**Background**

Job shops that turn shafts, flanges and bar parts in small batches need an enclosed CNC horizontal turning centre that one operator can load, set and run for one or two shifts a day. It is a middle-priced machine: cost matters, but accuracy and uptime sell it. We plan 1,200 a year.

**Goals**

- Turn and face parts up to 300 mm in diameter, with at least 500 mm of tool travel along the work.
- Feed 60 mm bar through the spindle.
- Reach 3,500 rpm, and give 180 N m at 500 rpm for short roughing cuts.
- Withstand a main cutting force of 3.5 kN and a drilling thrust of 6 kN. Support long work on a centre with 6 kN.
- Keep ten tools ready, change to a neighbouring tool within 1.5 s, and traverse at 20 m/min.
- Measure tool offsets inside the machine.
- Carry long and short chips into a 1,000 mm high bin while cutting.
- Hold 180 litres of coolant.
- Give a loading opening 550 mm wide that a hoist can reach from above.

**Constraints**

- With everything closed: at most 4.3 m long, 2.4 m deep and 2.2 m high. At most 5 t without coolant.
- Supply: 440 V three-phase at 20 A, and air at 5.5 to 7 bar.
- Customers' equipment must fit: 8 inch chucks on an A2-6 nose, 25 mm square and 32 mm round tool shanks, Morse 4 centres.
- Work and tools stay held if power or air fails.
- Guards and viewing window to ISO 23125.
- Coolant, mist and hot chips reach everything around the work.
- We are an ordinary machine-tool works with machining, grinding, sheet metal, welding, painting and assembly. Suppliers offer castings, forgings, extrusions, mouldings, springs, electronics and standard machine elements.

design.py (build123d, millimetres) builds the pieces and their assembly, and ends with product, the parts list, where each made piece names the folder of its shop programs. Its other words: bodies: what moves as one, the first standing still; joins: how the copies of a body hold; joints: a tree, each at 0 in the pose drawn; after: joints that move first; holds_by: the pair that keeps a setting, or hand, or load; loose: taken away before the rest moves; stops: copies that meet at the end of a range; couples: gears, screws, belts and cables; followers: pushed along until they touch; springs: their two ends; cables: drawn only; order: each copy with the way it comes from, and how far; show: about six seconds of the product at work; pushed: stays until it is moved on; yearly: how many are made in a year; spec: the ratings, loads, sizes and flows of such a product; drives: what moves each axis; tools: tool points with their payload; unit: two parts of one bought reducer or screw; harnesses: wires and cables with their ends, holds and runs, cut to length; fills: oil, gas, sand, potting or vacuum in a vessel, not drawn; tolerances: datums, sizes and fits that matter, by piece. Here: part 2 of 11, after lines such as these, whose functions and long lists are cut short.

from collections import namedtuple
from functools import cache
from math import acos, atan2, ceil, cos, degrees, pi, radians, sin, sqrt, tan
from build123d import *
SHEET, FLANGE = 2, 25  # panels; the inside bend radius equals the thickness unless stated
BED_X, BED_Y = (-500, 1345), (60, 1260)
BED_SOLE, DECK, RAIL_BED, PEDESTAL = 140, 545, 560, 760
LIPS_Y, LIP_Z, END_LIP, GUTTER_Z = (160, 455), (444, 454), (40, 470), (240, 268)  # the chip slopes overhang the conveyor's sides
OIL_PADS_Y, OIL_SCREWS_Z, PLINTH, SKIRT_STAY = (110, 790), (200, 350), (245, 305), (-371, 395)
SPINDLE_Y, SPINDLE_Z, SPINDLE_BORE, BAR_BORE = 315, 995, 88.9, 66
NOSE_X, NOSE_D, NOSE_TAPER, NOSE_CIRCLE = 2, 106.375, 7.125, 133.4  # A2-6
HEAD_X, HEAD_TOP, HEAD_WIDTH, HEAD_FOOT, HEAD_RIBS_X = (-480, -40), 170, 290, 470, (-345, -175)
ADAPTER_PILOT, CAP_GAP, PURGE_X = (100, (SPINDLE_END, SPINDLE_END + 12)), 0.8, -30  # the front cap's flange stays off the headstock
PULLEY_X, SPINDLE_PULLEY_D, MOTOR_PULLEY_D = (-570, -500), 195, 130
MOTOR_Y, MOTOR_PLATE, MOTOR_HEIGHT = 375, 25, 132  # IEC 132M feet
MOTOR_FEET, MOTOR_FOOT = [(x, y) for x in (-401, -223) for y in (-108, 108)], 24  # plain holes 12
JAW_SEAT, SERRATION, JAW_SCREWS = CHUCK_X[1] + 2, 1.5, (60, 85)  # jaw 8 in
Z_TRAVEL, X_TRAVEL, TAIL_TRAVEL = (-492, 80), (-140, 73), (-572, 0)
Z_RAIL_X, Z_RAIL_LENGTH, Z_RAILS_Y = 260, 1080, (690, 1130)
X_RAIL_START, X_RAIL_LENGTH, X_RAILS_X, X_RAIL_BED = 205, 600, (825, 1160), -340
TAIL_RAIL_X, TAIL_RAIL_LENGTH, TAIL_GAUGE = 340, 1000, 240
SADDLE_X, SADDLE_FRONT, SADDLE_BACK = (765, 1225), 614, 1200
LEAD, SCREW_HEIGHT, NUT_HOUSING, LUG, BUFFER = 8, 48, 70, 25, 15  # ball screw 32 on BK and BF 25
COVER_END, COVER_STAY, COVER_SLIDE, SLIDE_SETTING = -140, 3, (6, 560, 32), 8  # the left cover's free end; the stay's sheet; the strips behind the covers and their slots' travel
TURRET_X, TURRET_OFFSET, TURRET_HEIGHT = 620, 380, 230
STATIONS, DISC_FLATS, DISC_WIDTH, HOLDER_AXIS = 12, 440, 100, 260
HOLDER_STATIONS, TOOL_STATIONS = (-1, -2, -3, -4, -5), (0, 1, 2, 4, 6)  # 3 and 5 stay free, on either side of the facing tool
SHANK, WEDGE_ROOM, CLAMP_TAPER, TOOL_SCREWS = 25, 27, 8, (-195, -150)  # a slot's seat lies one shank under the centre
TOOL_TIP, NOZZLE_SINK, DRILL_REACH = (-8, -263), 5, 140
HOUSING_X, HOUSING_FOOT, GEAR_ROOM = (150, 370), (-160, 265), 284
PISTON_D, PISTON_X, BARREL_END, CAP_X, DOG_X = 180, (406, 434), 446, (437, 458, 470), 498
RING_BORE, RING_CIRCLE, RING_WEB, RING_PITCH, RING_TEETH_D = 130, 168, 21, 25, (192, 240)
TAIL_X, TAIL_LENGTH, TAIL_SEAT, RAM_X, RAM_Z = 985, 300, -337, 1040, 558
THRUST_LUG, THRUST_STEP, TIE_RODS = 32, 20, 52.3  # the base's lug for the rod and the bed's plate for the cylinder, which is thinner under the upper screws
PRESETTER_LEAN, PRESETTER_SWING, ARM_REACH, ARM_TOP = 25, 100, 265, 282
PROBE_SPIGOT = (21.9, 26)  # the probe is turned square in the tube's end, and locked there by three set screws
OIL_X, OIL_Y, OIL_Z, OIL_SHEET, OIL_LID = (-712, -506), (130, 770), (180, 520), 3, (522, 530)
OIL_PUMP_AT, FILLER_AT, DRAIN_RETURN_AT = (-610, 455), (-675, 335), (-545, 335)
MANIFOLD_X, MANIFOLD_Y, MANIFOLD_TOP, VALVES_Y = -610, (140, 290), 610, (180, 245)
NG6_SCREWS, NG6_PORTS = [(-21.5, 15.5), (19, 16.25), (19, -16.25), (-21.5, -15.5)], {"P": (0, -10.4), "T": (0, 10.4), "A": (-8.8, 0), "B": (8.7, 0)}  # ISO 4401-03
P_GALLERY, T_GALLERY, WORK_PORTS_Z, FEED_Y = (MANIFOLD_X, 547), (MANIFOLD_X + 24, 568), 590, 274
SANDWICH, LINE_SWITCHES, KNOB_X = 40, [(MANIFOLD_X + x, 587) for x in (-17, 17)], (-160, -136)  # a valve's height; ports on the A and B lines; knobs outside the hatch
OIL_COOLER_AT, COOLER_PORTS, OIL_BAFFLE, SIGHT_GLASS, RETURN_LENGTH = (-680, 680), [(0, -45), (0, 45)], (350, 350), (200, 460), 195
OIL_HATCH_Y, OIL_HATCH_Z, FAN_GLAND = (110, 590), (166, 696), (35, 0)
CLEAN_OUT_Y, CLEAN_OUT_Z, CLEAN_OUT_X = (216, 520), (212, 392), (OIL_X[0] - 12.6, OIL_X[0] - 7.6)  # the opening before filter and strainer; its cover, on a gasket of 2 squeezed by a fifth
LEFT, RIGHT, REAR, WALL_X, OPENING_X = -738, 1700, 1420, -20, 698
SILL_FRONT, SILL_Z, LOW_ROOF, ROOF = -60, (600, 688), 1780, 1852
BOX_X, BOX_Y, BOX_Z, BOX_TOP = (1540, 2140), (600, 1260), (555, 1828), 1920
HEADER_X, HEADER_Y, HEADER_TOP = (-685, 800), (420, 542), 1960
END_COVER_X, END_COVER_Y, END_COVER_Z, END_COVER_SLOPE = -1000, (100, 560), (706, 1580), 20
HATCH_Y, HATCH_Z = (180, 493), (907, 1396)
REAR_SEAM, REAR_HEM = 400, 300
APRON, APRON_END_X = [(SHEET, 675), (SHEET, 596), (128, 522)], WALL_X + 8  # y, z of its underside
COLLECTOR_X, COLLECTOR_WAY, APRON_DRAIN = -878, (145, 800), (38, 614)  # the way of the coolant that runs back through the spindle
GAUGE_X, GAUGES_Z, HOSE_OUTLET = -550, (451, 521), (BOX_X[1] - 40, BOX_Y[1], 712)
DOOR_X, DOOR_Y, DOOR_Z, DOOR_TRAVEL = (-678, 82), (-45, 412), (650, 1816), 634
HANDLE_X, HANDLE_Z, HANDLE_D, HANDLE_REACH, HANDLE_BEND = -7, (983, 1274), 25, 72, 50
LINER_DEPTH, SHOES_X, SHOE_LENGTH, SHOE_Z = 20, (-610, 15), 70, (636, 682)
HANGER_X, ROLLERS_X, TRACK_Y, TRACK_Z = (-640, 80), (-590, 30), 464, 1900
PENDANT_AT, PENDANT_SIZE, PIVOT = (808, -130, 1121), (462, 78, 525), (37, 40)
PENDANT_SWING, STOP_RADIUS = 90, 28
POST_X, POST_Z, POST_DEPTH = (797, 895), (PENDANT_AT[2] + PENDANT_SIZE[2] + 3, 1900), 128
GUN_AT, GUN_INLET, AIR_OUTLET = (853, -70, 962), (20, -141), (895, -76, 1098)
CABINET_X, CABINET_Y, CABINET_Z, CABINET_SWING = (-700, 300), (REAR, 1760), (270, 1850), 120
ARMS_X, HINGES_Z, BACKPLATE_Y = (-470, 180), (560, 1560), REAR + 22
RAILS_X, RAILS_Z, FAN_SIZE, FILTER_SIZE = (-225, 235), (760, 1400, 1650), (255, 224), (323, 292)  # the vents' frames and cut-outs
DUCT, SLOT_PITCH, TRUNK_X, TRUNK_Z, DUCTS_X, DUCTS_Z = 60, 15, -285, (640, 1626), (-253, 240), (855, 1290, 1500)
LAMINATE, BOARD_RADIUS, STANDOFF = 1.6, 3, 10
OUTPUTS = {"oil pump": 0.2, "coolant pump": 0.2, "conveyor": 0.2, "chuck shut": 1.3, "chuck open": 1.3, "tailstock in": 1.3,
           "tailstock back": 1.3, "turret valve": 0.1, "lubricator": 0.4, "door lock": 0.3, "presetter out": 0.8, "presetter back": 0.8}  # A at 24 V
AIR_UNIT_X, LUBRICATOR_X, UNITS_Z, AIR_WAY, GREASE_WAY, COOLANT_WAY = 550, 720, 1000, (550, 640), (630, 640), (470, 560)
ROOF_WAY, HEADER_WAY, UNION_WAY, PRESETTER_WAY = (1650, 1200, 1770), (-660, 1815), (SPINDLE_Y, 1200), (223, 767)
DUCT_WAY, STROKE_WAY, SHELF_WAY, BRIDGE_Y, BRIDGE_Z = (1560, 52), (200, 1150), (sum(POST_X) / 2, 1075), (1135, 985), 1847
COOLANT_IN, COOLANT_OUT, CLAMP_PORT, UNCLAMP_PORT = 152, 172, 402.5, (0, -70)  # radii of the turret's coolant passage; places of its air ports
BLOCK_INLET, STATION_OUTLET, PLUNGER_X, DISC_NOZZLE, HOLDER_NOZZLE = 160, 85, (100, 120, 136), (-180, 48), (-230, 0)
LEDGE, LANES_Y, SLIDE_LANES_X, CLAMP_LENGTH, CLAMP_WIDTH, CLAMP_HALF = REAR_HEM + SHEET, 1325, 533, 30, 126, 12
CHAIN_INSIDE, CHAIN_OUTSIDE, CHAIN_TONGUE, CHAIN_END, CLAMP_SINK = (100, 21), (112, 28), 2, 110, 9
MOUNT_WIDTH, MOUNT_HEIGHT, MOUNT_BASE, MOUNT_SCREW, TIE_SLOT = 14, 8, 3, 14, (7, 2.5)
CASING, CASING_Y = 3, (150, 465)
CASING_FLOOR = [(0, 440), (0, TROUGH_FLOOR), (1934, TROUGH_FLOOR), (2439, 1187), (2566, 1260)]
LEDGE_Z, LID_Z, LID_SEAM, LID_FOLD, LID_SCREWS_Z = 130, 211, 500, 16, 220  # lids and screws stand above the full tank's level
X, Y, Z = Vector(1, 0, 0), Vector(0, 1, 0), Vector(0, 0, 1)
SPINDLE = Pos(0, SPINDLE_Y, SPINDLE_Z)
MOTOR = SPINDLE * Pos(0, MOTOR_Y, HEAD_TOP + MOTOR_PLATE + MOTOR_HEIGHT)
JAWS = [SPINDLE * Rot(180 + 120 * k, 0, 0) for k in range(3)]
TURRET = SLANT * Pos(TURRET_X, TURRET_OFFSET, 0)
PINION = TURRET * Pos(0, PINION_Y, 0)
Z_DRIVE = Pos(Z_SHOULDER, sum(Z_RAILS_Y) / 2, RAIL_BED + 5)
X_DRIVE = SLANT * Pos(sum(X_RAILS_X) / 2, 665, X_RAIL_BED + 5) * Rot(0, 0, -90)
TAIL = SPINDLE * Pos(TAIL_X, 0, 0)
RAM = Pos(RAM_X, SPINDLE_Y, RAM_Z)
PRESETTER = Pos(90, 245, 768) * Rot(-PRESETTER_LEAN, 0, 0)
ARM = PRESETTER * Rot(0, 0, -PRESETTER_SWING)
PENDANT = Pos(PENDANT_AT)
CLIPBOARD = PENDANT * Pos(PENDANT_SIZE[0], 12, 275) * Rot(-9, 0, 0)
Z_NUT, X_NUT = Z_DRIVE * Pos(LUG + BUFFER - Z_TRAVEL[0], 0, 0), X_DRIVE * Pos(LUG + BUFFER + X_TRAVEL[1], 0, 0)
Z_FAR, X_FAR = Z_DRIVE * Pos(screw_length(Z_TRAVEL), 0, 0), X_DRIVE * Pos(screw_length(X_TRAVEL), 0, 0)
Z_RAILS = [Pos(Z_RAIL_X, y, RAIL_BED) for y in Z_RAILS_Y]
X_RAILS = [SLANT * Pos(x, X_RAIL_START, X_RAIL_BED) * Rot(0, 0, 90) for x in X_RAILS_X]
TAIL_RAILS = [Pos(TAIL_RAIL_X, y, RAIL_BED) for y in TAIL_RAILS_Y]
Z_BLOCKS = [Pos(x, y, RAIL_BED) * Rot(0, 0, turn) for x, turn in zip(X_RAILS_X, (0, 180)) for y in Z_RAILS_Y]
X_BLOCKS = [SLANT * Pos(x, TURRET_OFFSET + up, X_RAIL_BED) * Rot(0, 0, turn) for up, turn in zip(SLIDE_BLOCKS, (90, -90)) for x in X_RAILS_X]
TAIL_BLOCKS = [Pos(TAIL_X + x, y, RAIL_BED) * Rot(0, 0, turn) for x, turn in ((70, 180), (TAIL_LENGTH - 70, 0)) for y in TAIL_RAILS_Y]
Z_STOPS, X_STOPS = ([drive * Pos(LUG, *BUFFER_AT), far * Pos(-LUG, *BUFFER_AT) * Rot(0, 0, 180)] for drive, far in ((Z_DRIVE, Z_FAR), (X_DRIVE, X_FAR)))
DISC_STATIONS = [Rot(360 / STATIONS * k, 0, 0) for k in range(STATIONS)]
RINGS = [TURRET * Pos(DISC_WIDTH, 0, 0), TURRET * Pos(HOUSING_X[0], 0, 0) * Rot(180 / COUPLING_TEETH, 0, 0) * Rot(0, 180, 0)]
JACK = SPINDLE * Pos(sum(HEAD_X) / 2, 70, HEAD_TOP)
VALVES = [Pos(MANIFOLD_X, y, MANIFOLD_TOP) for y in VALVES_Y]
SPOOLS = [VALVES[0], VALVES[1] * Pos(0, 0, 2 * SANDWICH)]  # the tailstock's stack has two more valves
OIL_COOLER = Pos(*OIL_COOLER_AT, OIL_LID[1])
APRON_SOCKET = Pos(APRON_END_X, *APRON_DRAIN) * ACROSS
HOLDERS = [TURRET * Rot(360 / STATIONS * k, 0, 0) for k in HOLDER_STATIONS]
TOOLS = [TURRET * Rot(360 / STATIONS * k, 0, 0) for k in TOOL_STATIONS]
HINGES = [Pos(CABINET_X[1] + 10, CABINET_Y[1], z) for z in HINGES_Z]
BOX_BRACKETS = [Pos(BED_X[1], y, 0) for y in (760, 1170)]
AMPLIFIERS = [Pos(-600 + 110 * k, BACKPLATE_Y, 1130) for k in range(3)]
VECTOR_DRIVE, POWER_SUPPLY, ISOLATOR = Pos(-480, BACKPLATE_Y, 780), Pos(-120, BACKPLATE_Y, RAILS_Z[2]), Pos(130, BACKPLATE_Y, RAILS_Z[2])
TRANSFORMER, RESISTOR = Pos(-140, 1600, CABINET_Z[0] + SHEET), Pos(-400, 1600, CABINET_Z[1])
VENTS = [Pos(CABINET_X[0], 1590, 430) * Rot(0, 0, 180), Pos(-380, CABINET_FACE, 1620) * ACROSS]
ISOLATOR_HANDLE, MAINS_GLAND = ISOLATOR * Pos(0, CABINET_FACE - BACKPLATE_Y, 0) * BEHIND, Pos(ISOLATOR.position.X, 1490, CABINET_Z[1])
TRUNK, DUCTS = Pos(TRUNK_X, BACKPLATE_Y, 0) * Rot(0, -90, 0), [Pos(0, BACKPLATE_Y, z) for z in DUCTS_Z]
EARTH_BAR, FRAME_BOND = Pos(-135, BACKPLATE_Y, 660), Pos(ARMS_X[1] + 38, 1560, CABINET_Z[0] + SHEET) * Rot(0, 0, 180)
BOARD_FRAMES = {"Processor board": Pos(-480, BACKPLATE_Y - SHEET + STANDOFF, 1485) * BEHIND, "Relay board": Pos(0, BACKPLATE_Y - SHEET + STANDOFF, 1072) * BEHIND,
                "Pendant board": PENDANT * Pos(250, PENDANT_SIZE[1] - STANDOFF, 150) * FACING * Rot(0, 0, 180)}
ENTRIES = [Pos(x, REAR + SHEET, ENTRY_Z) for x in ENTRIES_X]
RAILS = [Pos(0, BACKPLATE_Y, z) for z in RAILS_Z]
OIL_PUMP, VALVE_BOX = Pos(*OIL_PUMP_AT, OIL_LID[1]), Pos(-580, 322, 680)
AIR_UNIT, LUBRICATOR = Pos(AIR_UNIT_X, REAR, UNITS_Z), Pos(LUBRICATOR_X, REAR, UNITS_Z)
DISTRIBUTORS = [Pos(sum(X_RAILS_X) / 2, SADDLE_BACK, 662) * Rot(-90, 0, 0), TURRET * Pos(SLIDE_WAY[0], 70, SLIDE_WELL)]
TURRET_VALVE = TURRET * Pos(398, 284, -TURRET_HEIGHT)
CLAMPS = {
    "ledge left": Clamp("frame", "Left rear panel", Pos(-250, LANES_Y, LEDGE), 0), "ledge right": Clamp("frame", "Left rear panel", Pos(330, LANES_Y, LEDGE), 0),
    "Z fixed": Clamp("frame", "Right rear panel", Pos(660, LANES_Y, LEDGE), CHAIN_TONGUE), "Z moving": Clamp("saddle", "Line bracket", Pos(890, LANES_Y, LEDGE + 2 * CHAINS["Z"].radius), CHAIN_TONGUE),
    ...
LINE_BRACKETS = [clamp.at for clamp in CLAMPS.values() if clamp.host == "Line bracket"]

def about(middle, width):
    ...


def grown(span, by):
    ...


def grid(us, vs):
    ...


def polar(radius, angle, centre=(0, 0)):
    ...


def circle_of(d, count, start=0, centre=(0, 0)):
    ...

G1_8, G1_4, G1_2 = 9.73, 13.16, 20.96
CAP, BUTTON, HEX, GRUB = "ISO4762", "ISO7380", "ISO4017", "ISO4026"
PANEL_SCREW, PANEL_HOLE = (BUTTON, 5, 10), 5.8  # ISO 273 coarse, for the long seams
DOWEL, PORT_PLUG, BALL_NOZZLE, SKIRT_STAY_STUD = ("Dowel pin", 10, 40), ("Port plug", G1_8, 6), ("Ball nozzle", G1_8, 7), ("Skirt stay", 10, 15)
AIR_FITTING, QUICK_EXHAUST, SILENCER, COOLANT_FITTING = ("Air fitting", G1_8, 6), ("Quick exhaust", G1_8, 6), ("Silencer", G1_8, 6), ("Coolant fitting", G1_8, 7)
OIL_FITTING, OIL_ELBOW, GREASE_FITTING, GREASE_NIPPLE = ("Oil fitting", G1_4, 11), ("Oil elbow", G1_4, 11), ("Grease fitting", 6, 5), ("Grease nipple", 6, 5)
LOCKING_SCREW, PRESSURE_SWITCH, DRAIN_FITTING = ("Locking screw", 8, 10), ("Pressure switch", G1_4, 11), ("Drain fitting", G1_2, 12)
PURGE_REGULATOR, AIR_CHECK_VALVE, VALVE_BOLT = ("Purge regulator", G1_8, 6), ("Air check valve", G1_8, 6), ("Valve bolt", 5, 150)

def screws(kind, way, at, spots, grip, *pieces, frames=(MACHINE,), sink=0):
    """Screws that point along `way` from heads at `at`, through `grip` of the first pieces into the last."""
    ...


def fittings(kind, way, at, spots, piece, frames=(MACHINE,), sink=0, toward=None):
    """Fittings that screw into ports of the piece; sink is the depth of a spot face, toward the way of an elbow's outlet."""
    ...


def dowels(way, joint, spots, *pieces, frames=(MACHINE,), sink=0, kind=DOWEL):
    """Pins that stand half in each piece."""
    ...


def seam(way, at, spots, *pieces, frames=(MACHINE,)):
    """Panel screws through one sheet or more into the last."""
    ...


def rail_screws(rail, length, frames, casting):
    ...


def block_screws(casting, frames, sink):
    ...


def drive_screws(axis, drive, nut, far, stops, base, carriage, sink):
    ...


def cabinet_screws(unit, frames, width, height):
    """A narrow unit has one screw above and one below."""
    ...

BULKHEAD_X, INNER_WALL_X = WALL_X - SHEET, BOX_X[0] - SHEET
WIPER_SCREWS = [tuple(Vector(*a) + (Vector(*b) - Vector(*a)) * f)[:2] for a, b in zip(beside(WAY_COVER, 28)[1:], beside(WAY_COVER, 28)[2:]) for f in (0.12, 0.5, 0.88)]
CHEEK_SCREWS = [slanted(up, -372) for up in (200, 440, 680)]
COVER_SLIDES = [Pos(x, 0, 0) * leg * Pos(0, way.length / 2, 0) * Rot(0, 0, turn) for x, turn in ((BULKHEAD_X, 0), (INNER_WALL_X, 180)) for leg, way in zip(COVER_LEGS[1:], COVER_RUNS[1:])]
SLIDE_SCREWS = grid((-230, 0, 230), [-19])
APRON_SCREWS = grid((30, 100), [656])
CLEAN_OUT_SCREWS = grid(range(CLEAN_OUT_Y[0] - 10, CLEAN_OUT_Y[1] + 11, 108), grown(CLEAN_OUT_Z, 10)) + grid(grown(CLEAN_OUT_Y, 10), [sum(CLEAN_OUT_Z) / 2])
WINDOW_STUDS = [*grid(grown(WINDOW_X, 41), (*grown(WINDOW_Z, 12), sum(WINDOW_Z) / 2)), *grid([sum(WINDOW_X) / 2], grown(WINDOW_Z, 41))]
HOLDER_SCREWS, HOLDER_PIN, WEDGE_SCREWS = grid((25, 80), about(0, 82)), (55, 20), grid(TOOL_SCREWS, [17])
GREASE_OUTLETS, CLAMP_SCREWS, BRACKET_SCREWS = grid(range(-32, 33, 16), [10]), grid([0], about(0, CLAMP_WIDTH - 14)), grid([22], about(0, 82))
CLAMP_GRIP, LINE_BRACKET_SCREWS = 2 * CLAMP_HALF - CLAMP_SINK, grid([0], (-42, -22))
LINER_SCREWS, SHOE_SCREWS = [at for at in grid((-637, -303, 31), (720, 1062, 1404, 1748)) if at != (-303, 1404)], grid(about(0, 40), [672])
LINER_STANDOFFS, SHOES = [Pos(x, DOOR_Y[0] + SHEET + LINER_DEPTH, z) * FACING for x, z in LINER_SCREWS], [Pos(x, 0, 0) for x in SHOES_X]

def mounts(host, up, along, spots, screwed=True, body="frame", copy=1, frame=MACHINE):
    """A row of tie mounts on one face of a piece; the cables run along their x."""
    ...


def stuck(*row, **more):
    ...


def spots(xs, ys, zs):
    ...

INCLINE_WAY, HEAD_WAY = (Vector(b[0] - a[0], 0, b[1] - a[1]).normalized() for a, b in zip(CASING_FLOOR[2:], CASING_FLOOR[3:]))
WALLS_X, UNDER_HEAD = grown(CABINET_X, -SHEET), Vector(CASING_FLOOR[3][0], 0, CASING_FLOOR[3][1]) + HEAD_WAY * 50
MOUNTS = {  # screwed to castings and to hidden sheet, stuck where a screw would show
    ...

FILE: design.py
    "services": mounts("Right rear panel", -Y, X, spots((520, 840, 1160), [REAR - SHEET], [470])),
    "service units": mounts("Right rear panel", Y, Z, [(GREASE_WAY[0] + 10, REAR, 820)]),
    "coolant": mounts("Right rear panel", Y, X, spots((1250, 950, 650), [REAR], [COOLANT_WAY[1]])),
    "pump wall": mounts("Left side panel", X, Y, [(LEFT + SHEET, 1200, 400), (LEFT + SHEET, 920, 540)]),
    "spindle riser": mounts("Left side panel", X, Z, spots([LEFT + SHEET], [1230], (780, 1050, 1320))),
    "spindle": mounts("Left side panel", X, Y, spots([LEFT + SHEET], (1060, 850), [1480])),
    "door wall": mounts("Left side panel", X, Y, spots([LEFT + SHEET], (1280, 980, 680), [1780])),
    "stroke": mounts("Left side panel", X, Z, spots([LEFT + SHEET], [180], (1080, 920))),
    **{f"bridge {k}": stuck("Line bracket", Z, Y, [(1575, y, BRIDGE_Z)], copy=len(LINE_BRACKETS) + k) for k, y in enumerate(BRIDGE_Y, 1)},
    "door riser": stuck("Left rear panel", -Y, Z, spots([75], [REAR - SHEET], (680, 1000, 1320, 1640))),
    "door eaves": stuck("Left rear panel", -Y, X, spots((-60, -330, -600), [REAR - SHEET], [1780])),
    "header": stuck("Header beam", Z, X, spots(range(-540, 661, 300), [525], [LOW_ROOF + SHEET])),
    "purge": stuck("Bulkhead", -X, Z, spots([BULKHEAD_X], [520], (880, 1100))),
    "rear box": stuck("Inner wall", X, Y, [(BOX_X[0], 810, 1790)]),
    "roof": stuck("Right roof", -Z, Y, spots([ROOF_WAY[0]], (430, 280), [ROOF - SHEET])),
    "roof front": stuck("Right roof", -Z, X, spots((1480, 1220, 960), [75], [ROOF - SHEET])),
    "roof duct": stuck("Right roof", Z, X, spots((1440, 1190, 940), [DUCT_WAY[1]], [ROOF])),
    "post": stuck("Right roof", Z, Y, [(PENDANT_AT[0] + PIVOT[0], 15, ROOF)]),
    "front panel": stuck("Right front panel", Y, Z, spots(SHELF_WAY[:1], [SHEET], (1720, 1460, 1200))),
    "skirt": stuck("Skirt", Y, X, spots(range(1540, -381, -320), [SHEET], [560])),
    "box floor": stuck("Box floor", -Z, Y, [(1650, 1150, BOX_Z[0]), (1850, 750, BOX_Z[0])]),
    "incline": stuck("Conveyor side", Y, INCLINE_WAY, [Vector(CASING_FLOOR[2][0] - 25, CASING_Y[1], CASING_FLOOR[2][1]) + INCLINE_WAY * up for up in (240, 570, 900)], copy=2),
    "conveyor head": stuck("Conveyor floor", HEAD_WAY.cross(-Y), Y, [UNDER_HEAD + Y * y for y in (410, 200)]),
    "tank": stuck("Tank lid", Z, X, spots((1900, 1680), [1250], [LID_Z + SHEET]), body="tank"),
    "pendant side": stuck("Pendant case", -Y, Z, [(20, PENDANT_SIZE[1] - SHEET, 355)], body="pendant", frame=PENDANT),
    "pendant back": stuck("Pendant case", -Y, X, [(x, PENDANT_SIZE[1] - SHEET, z) for x, z in ((190, 305), (300, 440), (330, 30))], body="pendant", frame=PENDANT),
    "pendant loom": stuck("Pendant case", -Y, Z, spots([135], [PENDANT_SIZE[1] - SHEET], (95, 215)), body="pendant", frame=PENDANT),
    "mains": stuck("Cabinet", X, Z, spots([CABINET_X[1]], [1490], (1750, 1300, 850, 400))),
    "primary": stuck("Cabinet", -X, Z, spots(WALLS_X[1:], [1540], (1380, 1080, 780))),
    "door earth": stuck("Cabinet", -X, Y, [(WALLS_X[1], 1620, 600)]),
    "resistor": stuck("Cabinet", X, Z, spots(WALLS_X[:1], [1500], (1650, 1350, 1050, 750))),
    "servo power": stuck("Cabinet", X, Z, spots(WALLS_X[:1], [1630], (1250, 1000, 750))),
    "servo encoders": stuck("Cabinet", X, Z, spots(WALLS_X[:1], [1670], (890, 730))),
    "pedal": stuck("Cabinet", X, Z, [(WALLS_X[0], 1735, 420)]),
    "cabinet back": stuck("Cabinet", Y, Z, spots((-235, -110), [REAR + SHEET], [420])),
    "cabinet floor": stuck("Cabinet floor", Z, X, [(-380, 1450, CABINET_Z[0] + SHEET), (-600, 1735, CABINET_Z[0] + SHEET)]),
    "backplate": stuck("Backplate", Y, Z, spots([-545], [BACKPLATE_Y], (1330, 1060)) + [(-235, BACKPLATE_Y, 600)]),
    "backplate top": stuck("Backplate", Y, X, spots((-510, -400), [BACKPLATE_Y], [1605])),
    "backplate foot": stuck("Backplate", Y, X, spots((-20, 200), [BACKPLATE_Y], [600])),
}
CircuitBoard = namedtuple("CircuitBoard", "size holes ports")  # ports: where each connector stands
SMALL_BOARD = (130, 100), grid(about(0, 118), about(0, 88))
BOARDS = {
    "Processor board": CircuitBoard(*SMALL_BOARD, {"supply": (-44, 43), "ribbon": (30, 42), "amplifiers": (-38, -43), "vector drive": (38, -43), "pendant": (58, 15), "encoder": (-58, 0)}),
    "Relay board": CircuitBoard((220, 130), grid((-104, 0, 104), about(0, 118)), {"supply": (-90, 58), "ribbon": (-25, 57), "inputs": (75, 58), "more inputs": (30, 58),
                                                                                 **{name: (SLOT_PITCH * (k - 5 - (k < 6)), -58) for k, name in enumerate(OUTPUTS)}}),
    "Pendant board": CircuitBoard(*SMALL_BOARD, {"cable": (-28, -43), "stop": (36, -43), "beacon": (58, -26), "buttons": (58, 10), "handwheel": (40, 43), "keypad ribbon": (-6, 42), "display": (-58, 18)}),
}
SCREWS = {
    # axes
    "Z rails": rail_screws("Z rail", Z_RAIL_LENGTH, Z_RAILS, "Bed"),
    "X rails": rail_screws("X rail", X_RAIL_LENGTH, X_RAILS, "Saddle"),
    "tailstock rails": rail_screws("Tailstock rail", TAIL_RAIL_LENGTH, TAIL_RAILS, "Bed"),
    "Z blocks": block_screws("Saddle", Z_BLOCKS[::2], 300),
    "left rear Z block": block_screws("Saddle", Z_BLOCKS[1:2], 0),
    "right rear Z block": block_screws("Saddle", Z_BLOCKS[3:], 0),
    "X blocks": block_screws("Cross slide", X_BLOCKS, 40),
    "tailstock blocks": block_screws("Tailstock base", TAIL_BLOCKS, 30),
    "Z block grease": fittings(GREASE_FITTING, "-x", 55, [(0, 39)], "Guide block", Z_BLOCKS),
    "X block grease": fittings(GREASE_FITTING, "-x", 55, [(0, 39)], "Guide block", X_BLOCKS),
    "tailstock grease": fittings(GREASE_NIPPLE, "-x", 55, [(0, 39)], "Guide block", TAIL_BLOCKS),
    "skirt stay stud": fittings(SKIRT_STAY_STUD, "+y", BED_Y[0] + 8, [SKIRT_STAY], "Bed", sink=8),
    **drive_screws("Z", Z_DRIVE, Z_NUT, Z_FAR, Z_STOPS, "Bed", "Saddle", 500),
    **drive_screws("X", X_DRIVE, X_NUT, X_FAR, X_STOPS, "Saddle", "Cross slide", 40),
    # spindle
    "headstock": screws((CAP, 20, 70), "-z", -195, grid((-430, -260, -90), about(0, 400)), 40, "Headstock", "Bed", frames=[SPINDLE], sink=10),
    "headstock dowels": dowels("-z", PEDESTAL - SPINDLE_Z, [(-385, -205), (-135, 205)], "Headstock", "Bed", frames=[SPINDLE], sink=30),
    "headstock plug": screws((CAP, 20, 70), "-z", HEAD_TOP, [(sum(HEAD_X) / 2, 0)], 0, "Headstock", frames=[SPINDLE]),  # shuts the eye bolt's thread
    "front cap": screws((CAP, 8, 35), "-x", -20, circle_of(220, 8, 22.5), 20, "Spindle front cap", "Headstock", frames=[SPINDLE], sink=20),
    "air purge": fittings(AIR_FITTING, "-z", 123, [(PURGE_X, 0)], "Spindle front cap", [SPINDLE], sink=3),
    "rear cap": screws((CAP, 8, 25), "+x", HEAD_X[0] - 10, circle_of(226, 4, 45), 10, "Spindle rear cap", "Headstock", frames=[SPINDLE]),
    "encoder head": screws(PANEL_SCREW, "+x", HEAD_X[0] - 13, grid(about(0, 36), [-82]), 3, "Encoder head", "Spindle rear cap", frames=[SPINDLE], sink=6),
    "spindle motor": screws((CAP, 10, 65), "+z", -MOTOR_HEIGHT - MOTOR_PLATE, MOTOR_FEET, MOTOR_PLATE + MOTOR_FOOT, "Motor plate", "Motor nut", frames=[MOTOR]),
    "motor plate": screws((CAP, 16, 60), "-z", HEAD_TOP + MOTOR_PLATE, grid((-440, -110), about(0, 180)), MOTOR_PLATE, "Headstock", frames=[SPINDLE]),
    "jack block": screws((CAP, 10, 40), "-z", MOTOR_PLATE, grid(about(0, 48), [15]), MOTOR_PLATE, "Jack block", "Headstock", frames=[JACK]),
    "jack": screws((HEX, 12, 80), "+y", -20, [(0, 14)], 20, "Jack block", frames=[JACK]),
    "adapter": screws(LOCKING_SCREW, "-z", 62.5, [(-607, 0)], 0, "Cylinder adapter", frames=[SPINDLE, SPINDLE * Rot(180, 0, 0)], sink=6),
    "motor pulley": screws((GRUB, 8, 10), "-z", 32, [(sum(PULLEY_X) / 2, 0)], 0, "Motor pulley", frames=[MOTOR], sink=40),
    "drive button": screws((CAP, 6, 25), "-x", NOSE_X - 0.5, [(NOSE_CIRCLE / 2, 0)], 7.5, "Drive button", "Spindle", frames=[SPINDLE], sink=7),
    "chuck cylinder": screws((CAP, 10, 130), "+x", -755, circle_of(165, 6), 115, "Chuck cylinder body", "Cylinder adapter", frames=[SPINDLE], sink=6),
    "chuck": screws((CAP, 12, 120), "-x", 100, circle_of(NOSE_CIRCLE, 6, 30), 100 - NOSE_X, "Chuck body", "Chuck plate", "Spindle", frames=[SPINDLE], sink=20),
    "top jaws": screws((CAP, 12, 25), "-x", 127, grid(JAW_SCREWS, [0]), 8, "Top jaw", "Jaw nut", frames=JAWS, sink=20),
    "union stay": seam("+x", LEFT - SHEET, grid(about(SPINDLE_Y, 30), [860]), "Union stay", "Left side panel"),
    "union": screws(PANEL_SCREW, "+z", -112, grid([-800], about(0, 24)), SHEET, "Union stay", "Rotary union", frames=[SPINDLE]),
    # turret
    "turret housing": screws((CAP, 16, 60), "-z", -195, grid((200, 272, 344), (-141, 243)), 35, "Turret housing", "Cross slide", frames=[TURRET]),
    "housing dowels": dowels("-z", -TURRET_HEIGHT, [(236, 243), (308, 243)], "Turret housing", "Cross slide", frames=[TURRET], sink=16),
    "fixed ring": screws((CAP, 8, 25), "-x", 12, circle_of(RING_CIRCLE, 6), 12, "Coupling ring", "Turret housing", frames=RINGS[1:], sink=16),
    "fixed ring dowels": dowels("-x", 0, circle_of(RING_CIRCLE, 2, 90), "Coupling ring", "Turret housing", frames=RINGS[1:], sink=2),
    "moving ring": screws((CAP, 8, 25), "-x", 12, circle_of(RING_CIRCLE, 6), 12, "Coupling ring", "Turret disc", frames=RINGS[:1], sink=16),
    "moving ring dowels": dowels("-x", 0, circle_of(RING_CIRCLE, 2, 90), "Coupling ring", "Turret disc", frames=RINGS[:1], sink=2),
    "turret disc": screws((CAP, 12, 70), "+x", 25, circle_of(112, 8, 22.5), 50, "Turret disc", "Turret shaft", frames=[TURRET], sink=26),
    "disc cap": screws((CAP, 6, 25), "+x", -14, circle_of(170, 3, 90), 14, "Disc cap", "Turret disc", frames=[TURRET], sink=10),
    "turret gear": screws((GRUB, 8, 10), "-z", 49.5, [(332, 0)], 0, "Turret gear", frames=[TURRET], sink=6),
    "grease plug": screws((GRUB, 10, 16), "-z", 168, [(332, 0)], 0, "Turret housing", frames=[TURRET], sink=1),
    "turret pinion": screws((GRUB, 5, 6), "-z", 18.5, [(375, 0)], 0, "Turret pinion", frames=[PINION], sink=5),
    "turret cylinder": screws((CAP, 8, 35), "-x", 385, [(-146, 40), (-30, 152), (115, 145), (200, 62), (196, -172), (-98, -172)], 15, "Turret cylinder", "Turret housing", frames=[TURRET]),
    "cylinder dowels": dowels("-x", HOUSING_X[1], [(-100, -135), (158, 102)], "Turret cylinder", "Turret housing", frames=[TURRET]),
    "cylinder cap": screws((CAP, 8, 25), "-x", CAP_X[1], circle_of(200, 8, 22.5), 12, "Turret cylinder cap", "Turret cylinder", frames=[TURRET]),
    "switch bracket": seam("-x", CAP_X[2] + SHEET, grid(about(0, 48), [0]), "Switch bracket", "Turret cylinder cap", frames=[TURRET]),
    "switch dog": screws((CAP, 6, 12), "-x", DOG_X + 4, [(0, 0)], 4, "Switch dog", "Turret shaft", frames=[TURRET]),
    "clamp port": fittings(QUICK_EXHAUST, "+z", -107, [(CLAMP_PORT, 0)], "Turret cylinder", [TURRET], sink=6, toward=-Y),
    "unclamp port": fittings(QUICK_EXHAUST, "-x", CAP_X[1], [UNCLAMP_PORT], "Turret cylinder cap", [TURRET], toward=-Y),
    "coolant inlet": fittings(COOLANT_FITTING, "-x", HOUSING_X[1] + 15, [(-COOLANT_IN, 0)], "Turret cylinder", [TURRET]),
    "plunger": screws((GRUB, 5, 6), "+y", -COOLANT_OUT - 12.7, [(109, 0)], 0, "Coolant block", frames=[TURRET], sink=8),

    "disc nozzles": fittings(BALL_NOZZLE, "+x", NOZZLE_SINK, [DISC_NOZZLE], "Turret disc", [TURRET * at for at in DISC_STATIONS], sink=NOZZLE_SINK),
    "station plugs": fittings(PORT_PLUG, "+y", -DISC_FLATS / 2, [(STATION_OUTLET, 0)], "Turret disc", [TURRET * at for k, at in enumerate(DISC_STATIONS) if k - STATIONS not in HOLDER_STATIONS]),
    "holder nozzles": fittings(BALL_NOZZLE, "+x", 5, [HOLDER_NOZZLE], "Boring holder", HOLDERS),
    "index motor": screws((CAP, 6, 25), "-x", 395, circle_of(100, 4, 45), 10, "Index motor case", "Turret cylinder", frames=[PINION]),
    "turret cover top": seam("-z", 168, grid([378], (10, 80)), "Turret cover", "Turret cylinder", frames=[TURRET]),
    "turret cover front": seam("+y", -162, [(378, -22)], "Turret cover", "Turret cylinder", frames=[TURRET]),
    "coolant block": screws((CAP, 6, 25), "+y", -172, grid([182], about(0, 40)), 10, "Coolant block", "Turret housing", frames=[TURRET], sink=10),
    "holders": screws((CAP, 10, 40), "+y", -DISC_FLATS / 2 - 25, HOLDER_SCREWS, 25, "Boring holder", "Turret disc", frames=HOLDERS, sink=50),
    "holder tools": screws((GRUB, 10, 16), "+y", -HOLDER_AXIS - 31, [(52, 0)], 0, "Boring holder", frames=HOLDERS, sink=5),
    "tool clamps": screws((CAP, 8, 25), "+x", 12, WEDGE_SCREWS, SHANK - 12, "Tool clamp", "Turret disc", frames=TOOLS, sink=13),
    # tailstock
    "tailstock body": screws((CAP, 20, 70), "-z", TAIL_SEAT + 40, grid((70, 230), about(0, 250)), 40, "Tailstock body", "Tailstock base", frames=[TAIL], sink=10),
    "tailstock dowels": dowels("-z", TAIL_SEAT, [(70, -152), (230, 152)], "Tailstock body", "Tailstock base", frames=[TAIL], sink=30),
    "quill": screws((CAP, 6, 25), "+x", -2, circle_of(92, 8), 12, "Quill", "Tailstock body", frames=[TAIL], sink=10),
    "tailstock cylinder": screws((CAP, 10, 40), "+x", -THRUST_STEP, grid(about(0, TIE_RODS), [TIE_RODS / 2]), THRUST_STEP, "Bed", "Tailstock cylinder", frames=[RAM]),
    "tailstock cylinder foot": screws((CAP, 10, 65), "+x", -THRUST_LUG, grid(about(0, TIE_RODS), [-TIE_RODS / 2]), THRUST_LUG, "Bed", "Tailstock cylinder", frames=[RAM]),
    "tailstock rod": screws((CAP, 12, 70), "+x", TAIL_X + 20 - THRUST_LUG, [(SPINDLE_Y, RAM_Z)], THRUST_LUG, "Tailstock base", "Tailstock rod"),
    "position sensor": screws(PANEL_SCREW, "-y", 40.5, grid((28, 638), [0]), 3, "Position sensor", "Tailstock cylinder", frames=[RAM]),
    "cylinder cover": seam("-z", 39.5, grid((28, 640), [0]), "Cylinder cover", "Tailstock cylinder", frames=[RAM]),
    "rail guards": seam("+y", -30, grid((25, 500, 930), [-16]), "Rail guard", "Bed", frames=TAIL_RAILS),
    "tailstock ports": fittings(OIL_ELBOW, "+z", -37.5, grid([68 - TAIL_TRAVEL[0]], about(0, 44)), "Tailstock cylinder", [RAM], toward=-X),
    # power pack
    "oil tank": screws((CAP, 12, 25), "+x", OIL_X[1], grid(OIL_PADS_Y, OIL_SCREWS_Z), BED_X[0] - OIL_X[1], "Oil tank back", "Bed"),
    "oil lid": screws((CAP, 6, 25), "-z", OIL_LID[1], grid(grown(OIL_X, -25), grown(OIL_Y, 15)), OIL_LID[1] - OIL_Z[1], "Oil tank lid", "Lid gasket", "Oil tank"),
    "oil pump": screws((CAP, 8, 25), "-z", OIL_LID[1] + 12, circle_of(165, 4, 45, OIL_PUMP_AT), 12, "Oil pump", "Oil tank lid"),
    "strainer": fittings(("Suction strainer", G1_2, 14), "+z", 330, [OIL_PUMP_AT], "Oil pump"),
    "pump outlet": fittings(OIL_FITTING, "+y", OIL_PUMP_AT[1] - 48, [(OIL_PUMP_AT[0], 375)], "Oil pump"),
    "filler": fittings(("Filler breather", G1_2, 12), "-z", OIL_LID[1], [FILLER_AT], "Oil tank lid"),
    "drain return": fittings(DRAIN_FITTING, "-z", OIL_LID[1], [DRAIN_RETURN_AT], "Oil tank lid"),
    "sight glass": fittings(("Sight glass", G1_2, 9), "+x", OIL_X[0] - 6, [SIGHT_GLASS], "Oil tank front"),
    "drain plug": fittings(("Drain plug", G1_2, 9), "+x", OIL_X[0] - 6, [(168, 205)], "Oil tank front"),
    "clean-out": screws((CAP, 6, 12), "+x", CLEAN_OUT_X[0], CLEAN_OUT_SCREWS, OIL_X[0] - 6 - CLEAN_OUT_X[0], "Clean out cover", "Oil tank front"),  # with thread sealant
    "manifold": screws((CAP, 8, 25), "+z", OIL_LID[0], grid(about(MANIFOLD_X, 56), (155, 240)), 8, "Oil tank lid", "Manifold"),
    "manifold inlet": fittings(OIL_FITTING, "+z", OIL_LID[1], [(P_GALLERY[0], FEED_Y)], "Manifold", toward=Y),
    "manifold return": fittings(("Return pipe", G1_4, 11), "+z", OIL_LID[1], [(T_GALLERY[0], FEED_Y)], "Manifold", toward=Y),
    "pressure switches": fittings(PRESSURE_SWITCH, "+y", MANIFOLD_Y[0], [P_GALLERY, *LINE_SWITCHES], "Manifold"),
    "thrust switch": fittings(PRESSURE_SWITCH, "-y", MANIFOLD_Y[1], LINE_SWITCHES[:1], "Manifold"),
    "oil cooler": screws((CAP, 6, 12), "-z", 4, grid([0], about(0, 166)), 4, "Oil cooler", "Oil tank lid", frames=[OIL_COOLER]),
    "gallery plug": fittings(PORT_PLUG, "+y", MANIFOLD_Y[0], [T_GALLERY], "Manifold"),
    "cross plugs": fittings(PORT_PLUG, "-x", MANIFOLD_X + 40, [(y + NG6_PORTS["T"][1], T_GALLERY[1]) for y in VALVES_Y], "Manifold"),
    "A ports": fittings(OIL_ELBOW, "+x", MANIFOLD_X - 40, grid(VALVES_Y, [WORK_PORTS_Z]), "Manifold", toward=(0, -1, -1)),
    "B ports": fittings(OIL_ELBOW, "-x", MANIFOLD_X + 40, grid(VALVES_Y, [WORK_PORTS_Z]), "Manifold", toward=(0, -1, -1)),
    "chuck valves": screws((CAP, 5, 70), "-z", 60, NG6_SCREWS, 60, "Directional valve", "Reducing valve", "Manifold", frames=SPOOLS[:1], sink=30),
    "tailstock valves": screws(VALVE_BOLT, "-z", 60, NG6_SCREWS, 60 + 2 * SANDWICH, "Holding valve", "Throttle valve", "Manifold", frames=SPOOLS[1:]),
    "gauge ports": fittings(OIL_ELBOW, "-x", 45, [(0, 20)], "Reducing valve", VALVES, toward=(0, -1, -1)),
    "union ports": fittings(OIL_FITTING, "-z", 85, grid((-825, -785), [0]), "Rotary union", [SPINDLE]),
    "union drain": fittings(DRAIN_FITTING, "-y", 25, [(-818, -86)], "Rotary union", [SPINDLE]),
    "collector drain": fittings(DRAIN_FITTING, "+z", -76, [(COLLECTOR_X, 0)], "Rotary union", [SPINDLE]),
    # way covers
    "nose cover": seam("+y", SADDLE_FRONT - SHEET, grid(grown(SADDLE_X, -15), (625, 760)), "Saddle nose cover", "Saddle"),
    "slide apron": seam("+y", -162, grid((180, 375, 570), [-262]), "Slide apron", "Cross slide", frames=[TURRET]),
    "hood left": seam("+x", 149, grid((280, 330), [-245]), "Slide hood", "Cross slide", frames=[TURRET]),
    "hood right": seam("-x", 601, grid((280, 330), [-245]), "Slide hood", "Cross slide", frames=[TURRET]),
    "left cheek": seam("+x", SADDLE_X[0] - SHEET, CHEEK_SCREWS, "Saddle cheek", "Saddle"),
    "right cheek": seam("-x", SADDLE_X[1] + SHEET, CHEEK_SCREWS, "Saddle cheek", "Saddle"),
    "saddle panel left": seam("+x", SADDLE_X[0] - SHEET, grid([1014], (1620, 1800)), "Saddle cheek", "Saddle panel"),
    "saddle panel right": seam("-x", SADDLE_X[1] + SHEET, grid([1014], (1620, 1800)), "Saddle cheek", "Saddle panel"),
    "slide wiper": screws(PANEL_SCREW, "+y", 1022, grid(range(SADDLE_X[0] + 20, SADDLE_X[1], 140), [1590]), 6, "Slide wiper", "Saddle panel"),
    "saddle panel holes": screws(PANEL_SCREW, "+y", 1028, grid(grown(SADDLE_X, -20), (1650, 1820)), 0, "Saddle panel"),
    "left wiper": screws(PANEL_SCREW, "-x", WALL_X + 3, WIPER_SCREWS, 3, "Wiper frame", "Bulkhead"),
    "right wiper": screws(PANEL_SCREW, "+x", INNER_WALL_X - 3, WIPER_SCREWS, 3, "Wiper frame", "Inner wall"),
    "left cover slides": screws(PANEL_SCREW, "-x", COVER_SLIDE[0], SLIDE_SCREWS, COVER_SLIDE[0], "Cover stay", frames=COVER_SLIDES[:2]),
    "right cover slides": screws(PANEL_SCREW, "-x", COVER_SLIDE[0], SLIDE_SCREWS, COVER_SLIDE[0], "Inner wall", frames=COVER_SLIDES[2:]),
    "cover stay": screws((CAP, 6, 12), "-z", DECK + COVER_STAY, grid([0], (720, 1120)), COVER_STAY, "Cover stay", "Bed"),
    "cover stay top": seam("-z", ROOF, [(0, 1140)], "Rear roof", "Cover stay"),
    # enclosure
    "skirt": screws((BUTTON, 8, 16), "+z", BED_SOLE - SHEET, grid((-440, -100, 300, 700, 1100), [72]), SHEET, "Skirt", "Bed"),
    "skirt stay": seam("+y", 0, [SKIRT_STAY], "Skirt", "Skirt stay"),
    "gauge bracket": seam("+y", 0, grid(about(GAUGE_X, 160), (373, 485, 528)), "Skirt", "Gauge bracket"),
    "sill": seam("+z", SILL_Z[0] - SHEET, grid((-680, 70, 900, 1680), [-32]), "Skirt", "Sill"),
    "left front panel": seam("-y", SHEET, grid((-680, -380, -80), [645]), "Left front panel", "Sill"),
    "right front panel": seam("-y", 2 * SHEET, grid((740, 1200, 1660), [655]), "Chip apron", "Right front panel", "Sill"),
    "bulkhead foot": screws((BUTTON, 8, 16), "-x", WALL_X, [(109, 742), (560, 742)], SHEET, "Bulkhead", "Bed"),
    "apron end": screws((CAP, 6, 25), "-x", APRON_END_X + SHEET, APRON_SCREWS[:1], APRON_END_X + SHEET - BULKHEAD_X, "Apron end", "Bulkhead", "Small nut"),
    "apron end rear": screws((CAP, 6, 25), "-x", APRON_END_X + SHEET, APRON_SCREWS[1:], APRON_END_X + SHEET - BULKHEAD_X, "Apron end", "Bulkhead", "Bed"),
    "apron drain": fittings(DRAIN_FITTING, "-y", 16, [(0, 0)], "Drain socket", [APRON_SOCKET]),
    "bulkhead edge": seam("-x", WALL_X, grid([100], range(918, 1710, 263)), "Bulkhead", "Left front panel"),
    "wall ring": seam("+x", BULKHEAD_X, circle_of(310, 4, 45, (SPINDLE_Y, SPINDLE_Z)), "Bulkhead", "Wall ring"),
    "option holes": screws(PANEL_SCREW, "-x", WALL_X, [(400, 1158), (590, 1120), (659, 1154), (659, 1005), (729, 891)], 0, "Bulkhead"),
    "left side skirt": seam("+x", LEFT, grid([15], (200, 540)), "Left side panel", "Skirt"),
    "left side front": seam("+x", LEFT, grid([15], (720, 1220, 1720)), "Left side panel", "Left front panel"),
    "left side rear": seam("+x", LEFT, grid([REAR - 15], (400, 1100, 1790)), "Left side panel", "Left rear panel"),
    "oil hatch": seam("+x", LEFT - SHEET, grid(grown(OIL_HATCH_Y, -13), grown(OIL_HATCH_Z, -60)), "Oil hatch", "Left side panel"),
    "low roof front": seam("-z", LOW_ROOF, grid((-680, -380, -80), [15]), "Low roof", "Left front panel"),
    "low roof side": seam("-z", LOW_ROOF, grid([LEFT + 15], (120, 460)), "Low roof", "Left side panel"),
    "low roof flange": seam("-x", WALL_X + SHEET, grid((138, 451), [1756]), "Low roof", "Bulkhead"),
    "left rear panel": screws((BUTTON, 8, 16), "-y", BED_Y[1] + SHEET, grid((-340, 0, 340), [REAR_HEM - 15]), SHEET, "Left rear panel", "Bed"),
    "right rear panel": screws((BUTTON, 8, 16), "-y", BED_Y[1] + SHEET, grid((460, 880, 1300), [REAR_HEM - 15]), SHEET, "Right rear panel", "Bed"),
    "rear seam": seam("-x", REAR_SEAM + SHEET, grid([REAR - 15], (600, 1200, 1790)), "Right rear panel", "Left rear panel"),
    "box brackets": screws((HEX, 8, 16), "-x", 4, grid([30], (485, 520)), 4, "Box bracket", "Bed", frames=BOX_BRACKETS),
    "inner wall foot": seam("-x", BOX_X[0] - BED_X[1], grid((22, 42), [575]), "Inner wall", "Box bracket", frames=BOX_BRACKETS),
    "inner wall rear": seam("-x", BOX_X[0], grid([REAR - 15], (600, 1200, 1790)), "Inner wall", "Right rear panel"),
    "rear pan back": seam("-y", REAR, [(1440, 577)], "Right rear panel", "Rear pan"),
    "rear pan side": seam("-x", BOX_X[0], grid((700, 1120), [605]), "Inner wall", "Rear pan"),
    "rear box front": seam("+y", BOX_Y[0], grid([BOX_X[0] + 13], (820, 1280, 1740)), "Rear box", "Inner wall"),
    "rear box back": seam("-x", BOX_X[0] + SHEET, grid([BOX_Y[1] + 15], (620, 1180, 1740)), "Rear box", "Inner wall"),
    "box cap front": seam("+y", BOX_Y[0], grid((1737, 2117), [1816]), "Rear box", "Box cap"),
    "box cap end": seam("-x", BOX_X[1], grid(grown(BOX_Y, -47), [1816]), "Rear box", "Box cap"),
    "right side": seam("+y", BOX_Y[0] - SHEET, grid([RIGHT - 15], (820, 1280, 1740)), "Right front panel", "Rear box"),
    "shroud": seam("-x", RIGHT, grid((145, 479, 526), [758]), "Right front panel", "Conveyor shroud"),
    "side option holes": screws(PANEL_SCREW, "-x", RIGHT, [(145, 1236), (526, 1236), (569, 758)], 0, "Right front panel"),
    "cover guide": seam("-x", BOX_X[1], [(702, 704), (702, 620), (791, 662)], "Rear box", "Cover guide"),
    "hatch": seam("-x", RIGHT + SHEET, grid(grown(HATCH_Y, -16), (980, 1338)), "Side hatch", "Right front panel"),
    "chip pan": seam("+y", BOX_Y[0] - SHEET, grid((1570, 1660), [578]), "Chip pan", "Rear box"),
    "bed gutter": seam("-x", BED_X[1] + SHEET, grid((120, 460), [GUTTER_Z[1] - 10]), "Bed gutter", "Bed"),
    "rear roof back left": seam("-z", ROOF, grid((-680, -170, 340), [REAR - 15]), "Rear roof", "Left rear panel"),
    "rear roof back right": seam("-z", ROOF, grid((460, 970, 1480), [REAR - 15]), "Rear roof", "Right rear panel"),
    "rear roof left": seam("-z", ROOF, grid([LEFT + 15], (640, 1000)), "Rear roof", "Left side panel"),
    "rear roof middle": seam("-z", ROOF, grid([WALL_X - 15], (640, 1000)), "Rear roof", "Bulkhead"),
    "rear roof right": seam("-z", ROOF, grid([INNER_WALL_X - 14], (680, 940)), "Rear roof", "Inner wall"),
    "right roof front": seam("-z", ROOF, grid((750, 1200, 1650), [15]), "Right roof", "Right front panel"),
    "roof seam": seam("+y", BOX_Y[0] - SHEET, grid((860, 1170, 1480), [ROOF - 15]), "Right roof", "Rear roof"),
    "cable duct": seam("-z", ROOF + SHEET, grid((950, 1300, 1650), [92]), "Cable duct", "Right roof"),
    "work lamp": screws(PANEL_SCREW, "+z", ROOF - SHEET - 3, grid(about(1150, 420), [200]), 3, "Work lamp", "Right roof"),
    "end cover": seam("+x", LEFT - SHEET, grid(grown(END_COVER_Y, 12), (760, 1150, 1540)), "End cover", "Left side panel"),
    # door
    "header floor": seam("-z", LOW_ROOF + SHEET, grid((-600, -330, -60), [505]), "Header beam", "Low roof"),
    "header holes": screws(PANEL_SCREW, "+z", LOW_ROOF, grid((50, 730), [505]), 0, "Header beam"),
    "header back": seam("+y", HEADER_Y[1] - SHEET, grid((-560, 100, 760), [1842]), "Header beam", "Rear roof"),
    "header cover": seam("-y", HEADER_Y[1] + SHEET, grid((-560, 100, 760), [1940]), "Header cover", "Header beam"),
    "track posts": screws((BUTTON, 8, 16), "-y", HEADER_Y[1], grid((HANGER_X[0] - BUFFER - 10, HANGER_X[1] + DOOR_TRAVEL + BUFFER + 10), about(TRACK_Z, 32)), SHEET, "Header beam", "Track post"),
    "track left": screws((CAP, 6, 25), "+x", HANGER_X[0] - BUFFER - 12, grid([TRACK_Y], about(TRACK_Z, 22)), 12, "Track post", "Door track", sink=10),
    "track right": screws((CAP, 6, 25), "-x", HANGER_X[1] + DOOR_TRAVEL + BUFFER + 12, grid([TRACK_Y], about(TRACK_Z, 22)), 12, "Track post", "Door track", sink=10),
    "hanger": screws(PANEL_SCREW, "-z", DOOR_Z[1] + 4, grid(range(-610, 60, 220), [382]), 4, "Door hanger", "Door"),
    "handle": screws((BUTTON, 8, 16), "-y", DOOR_Y[0] + SHEET, grid([HANDLE_X], HANDLE_Z), SHEET, "Door", "Door handle"),
    "door liner": screws((BUTTON, 4, 10), "+y", DOOR_Y[0], LINER_SCREWS, SHEET, "Door", "Liner standoff"),
    "window": seam("-y", DOOR_Y[0] + SHEET + LINER_DEPTH, WINDOW_STUDS, "Door liner", "Window stud"),
    "door shoes": screws(PANEL_SCREW, "-y", DOOR_Y[0] + 8, SHOE_SCREWS, 6, "Door shoe", "Door", frames=SHOES, sink=35),
    # presetter
    "presetter plate": screws(PANEL_SCREW, "-x", WALL_X + 5, grid([146], (775, 812)), 5, "Presetter plate", "Bulkhead", sink=4),
    "presetter foot": screws((CAP, 8, 25), "-x", WALL_X + 9, [(325, 725), (325, 660), (450, 660)], 9 + SHEET, "Presetter plate", "Bulkhead", "Bed", sink=10),
    "presetter housing": screws((CAP, 8, 25), "+x", -101, grid(about(0, 50), (-80, -25)), 9, "Presetter plate", "Presetter housing", frames=[PRESETTER], sink=10),
    "presetter motor": screws((CAP, 6, 25), "+z", -95, circle_of(40, 2), 10, "Presetter housing", "Presetter motor case", frames=[PRESETTER], sink=12),
    "presetter hub": screws((GRUB, 8, 10), "+x", -16, [(0, 14)], 0, "Presetter hub", frames=[ARM], sink=15),
    "probe": screws((GRUB, 5, 6), "-x", PROBE_SPIGOT[0] / 2 + 6, [(0, ARM_TOP - PROBE_SPIGOT[1] / 2)], 0, "Presetter arm", frames=[ARM * Pos(ARM_REACH, 0, 0) * Rot(0, 0, turn) for turn in (0, 120, 240)], sink=1),
    "probe dock": seam("+x", BULKHEAD_X, grid([140], (1145, 1195)), "Bulkhead", "Probe dock"),
    # pendant
    "pendant face": screws((BUTTON, 4, 10), "+y", 0, grid((10, 452), (14, 180, 346, 512)), 3, "Pendant face", "Pendant case", frames=[PENDANT]),
    "display": screws((BUTTON, 4, 10), "+y", 0, [(153, 512), (303, 512), (228, 246), (331, 246)], 3, "Pendant face", "Display", frames=[PENDANT]),
    "keypad": screws((BUTTON, 4, 10), "+y", 0, grid((153, 303), [12]), 3, "Pendant face", "Keypad", frames=[PENDANT]),
    "switch strip": screws((BUTTON, 4, 10), "-x", PENDANT_SIZE[0] + 2, grid([40], (22, 238)), 2, "Switch strip", "Pendant case", frames=[PENDANT]),
    "clipboard": seam("-x", SHEET, grid([15], (40, 165)), "Clipboard", "Pendant case", frames=[CLIPBOARD]),
    "paper clip": screws((BUTTON, 4, 10), "+y", -2, grid(about(64, 84), [192]), 2, "Paper clip", "Clipboard", frames=[CLIPBOARD]),
    "pendant stop": screws((CAP, 6, 12), "+z", 0, [polar(STOP_RADIUS, 0, PIVOT)], 0, "Pendant case", frames=[PENDANT]),
    "post side": seam("-y", SHEET, grid([POST_X[0] + 14], (1680, 1810)), "Right front panel", "Post side"),
    "pendant post": seam("-y", SHEET, grid([POST_X[1] - 14], (1680, 1810)), "Right front panel", "Pendant post"),
    "pendant shelf": seam("-y", SHEET, grid(grown(POST_X, -22), (1055, 1095)), "Right front panel", "Pendant shelf"),
    "gun inlet": fittings(COOLANT_FITTING, "+z", GUN_INLET[1], [(GUN_INLET[0], 0)], "Air gun", [Pos(GUN_AT)]),
    # cabinet
    "cabinet arms": screws((CAP, 12, 25), "-y", BED_Y[1] + 6, grid([x + 38 for x in ARMS_X], (175, 235)), 6, "Cabinet arm", "Bed"),
    "cabinet floor": screws((HEX, 8, 16), "-z", CABINET_Z[0] + SHEET, grid([x + 38 for x in ARMS_X], (1490, 1720)), SHEET, "Cabinet floor", "Cabinet arm"),
    "cabinet back": seam("-y", REAR + SHEET, grid((-600, -200, 200), [1825]), "Cabinet", "Left rear panel"),
    "backplate": seam("-y", REAR + 2 * SHEET, grid(grown(CABINET_X, -42), (600, 1180, 1760)), "Backplate", "Cabinet", "Left rear panel"),
    "vector drive": cabinet_screws("Vector drive", [VECTOR_DRIVE], 300, 280),
    "amplifiers": cabinet_screws("Servo amplifier", AMPLIFIERS, 80, 260),
    "transformer": screws((HEX, 8, 16), "-z", 4, grid(about(0, 320), about(0, 170)), 4 + SHEET, "Transformer", "Cabinet floor", "Nut", frames=[TRANSFORMER]),
    "fixed leaves": screws(PANEL_SCREW, "-x", -6, grid([-34], about(0, 44)), 4, "Hinge fixed leaf", "Cabinet", frames=HINGES),
    "door leaves": screws(PANEL_SCREW, "-x", -6, grid([13], about(0, 44)), 4, "Hinge door leaf", "Cabinet door", frames=HINGES),
    "mounting rails": screws(PANEL_SCREW, "-y", 1, grid(grown(RAILS_X, -12), [0]), 1, "Mounting rail", "Backplate", frames=RAILS),
    "drive entry": screws(PANEL_SCREW, "-y", 5, grid(about(0, 224), [0]), 5 + SHEET, "Drive entry", "Cabinet", "Left rear panel", frames=ENTRIES[:1], sink=10),
    "cable entry": screws(PANEL_SCREW, "-y", 5, grid(about(0, 224), [0]), 5 + SHEET, "Cable entry", "Cabinet", "Left rear panel", frames=ENTRIES[1:], sink=10),
    "filter fan": screws(PANEL_SCREW, "-x", 6, circle_of(340, 2, 45), 6, "Filter fan", "Cabinet", frames=VENTS[:1]),
    "exit filter": screws(PANEL_SCREW, "-x", 6, circle_of(436, 2, 45), 6, "Exit filter", "Cabinet door", frames=VENTS[1:]),
    "isolator handle": screws(PANEL_SCREW, "-z", 6, circle_of(59, 2), 6, "Isolator handle", "Cabinet door", frames=[ISOLATOR_HANDLE]),
    "ducts": seam("-y", SHEET, grid(grown(DUCTS_X, -60), [0]), "Wire duct", "Backplate", frames=DUCTS),
    "trunk": seam("-y", SHEET, grid(grown(TRUNK_Z, -200), [0]), "Trunk duct", "Backplate", frames=[TRUNK]),
    "earth bar": screws(PANEL_SCREW, "-y", 4, grid(about(0, 144), [0]), 4, "Earth bar", "Backplate", frames=[EARTH_BAR]),
    "frame bond": screws((CAP, 6, 12), "-z", 1, [(0, 0)], 1 + SHEET, "Cabinet floor", "Cabinet arm", frames=[FRAME_BOND]),
    **{name.lower(): screws((BUTTON, 3, 6), "-z", LAMINATE, board.holes, LAMINATE, name, "Board standoff", frames=[BOARD_FRAMES[name]]) for name, board in BOARDS.items()},
    "resistor": screws(PANEL_SCREW, "-z", 3, grid(about(0, 380), [0]), 3, "Braking resistor", "Cabinet roof", frames=[RESISTOR]),
    # services
    "air unit": screws(PANEL_SCREW, "-y", 3, grid(about(0, 130), [150]), 3, "Air unit", "Right rear panel", frames=[AIR_UNIT]),
    "lubricator": screws(PANEL_SCREW, "-y", 3, grid(about(0, 116), [70]), 3, "Lubricator", "Right rear panel", frames=[LUBRICATOR]),
    "saddle distributor": screws((CAP, 6, 25), "-z", 14, grid(about(0, 96), [0]), 14, "Grease distributor", "Saddle", frames=DISTRIBUTORS[:1], sink=7),
    "slide distributor": screws((CAP, 6, 25), "-z", 14, grid(about(0, 96), [0]), 14, "Grease distributor", "Cross slide", frames=DISTRIBUTORS[1:], sink=7),

    "line brackets": screws((CAP, 8, 25), "-y", SADDLE_BACK - LANES_Y + 4, LINE_BRACKET_SCREWS, 4, "Line bracket", "Saddle", frames=LINE_BRACKETS),
    "chain bracket": screws((BUTTON, 8, 16), "-y", SADDLE_BACK + 4, grid(about(TURRET_X + SLIDE_LANES_X, 90), [1125]), 4, "Chain bracket", "Saddle"),
    **{f"{name} clamp": screws((CAP, 6, 25), "-z", CLAMP_GRIP + clamp.tongue, CLAMP_SCREWS, CLAMP_GRIP + clamp.tongue, "Line clamp", clamp.host, frames=[clamp.at], sink=CLAMP_SINK) for name, clamp in CLAMPS.items()},
    **{f"{name} mounts": screws(PANEL_SCREW, "-z", MOUNT_BASE, [(MOUNT_SCREW, 0)], MOUNT_BASE, "Tie mount", row.host, frames=row.places) for name, row in MOUNTS.items() if row.screwed},
    "valve box": screws(PANEL_SCREW, "-z", OIL_LID[1] - VALVE_BOX.position.Z + 4, grid([-18], about(0, 40)), 4, "Valve box", "Oil tank lid", frames=[VALVE_BOX]),
    "valve inlet": fittings(AIR_CHECK_VALVE, "-x", 25, [(0, 18)], "Turret valve", [TURRET_VALVE]),
    "valve outlets": fittings(AIR_FITTING, "+y", -25, grid(about(0, 26), [18]), "Turret valve", [TURRET_VALVE]),
    "silencers": fittings(SILENCER, "-y", 25, grid(about(0, 26), [18]), "Turret valve", [TURRET_VALVE]),
    "air outlets": fittings(AIR_FITTING, "+z", 0, grid((-8, 28), [35]), "Air unit", [AIR_UNIT]),
    "purge outlet": fittings(PURGE_REGULATOR, "+z", 0, [(10, 35)], "Air unit", [AIR_UNIT]),
    "turret valve": screws(PANEL_SCREW, "-z", 3, grid(about(0, 66), [0]), 3, "Turret valve", "Cross slide", frames=[TURRET_VALVE]),
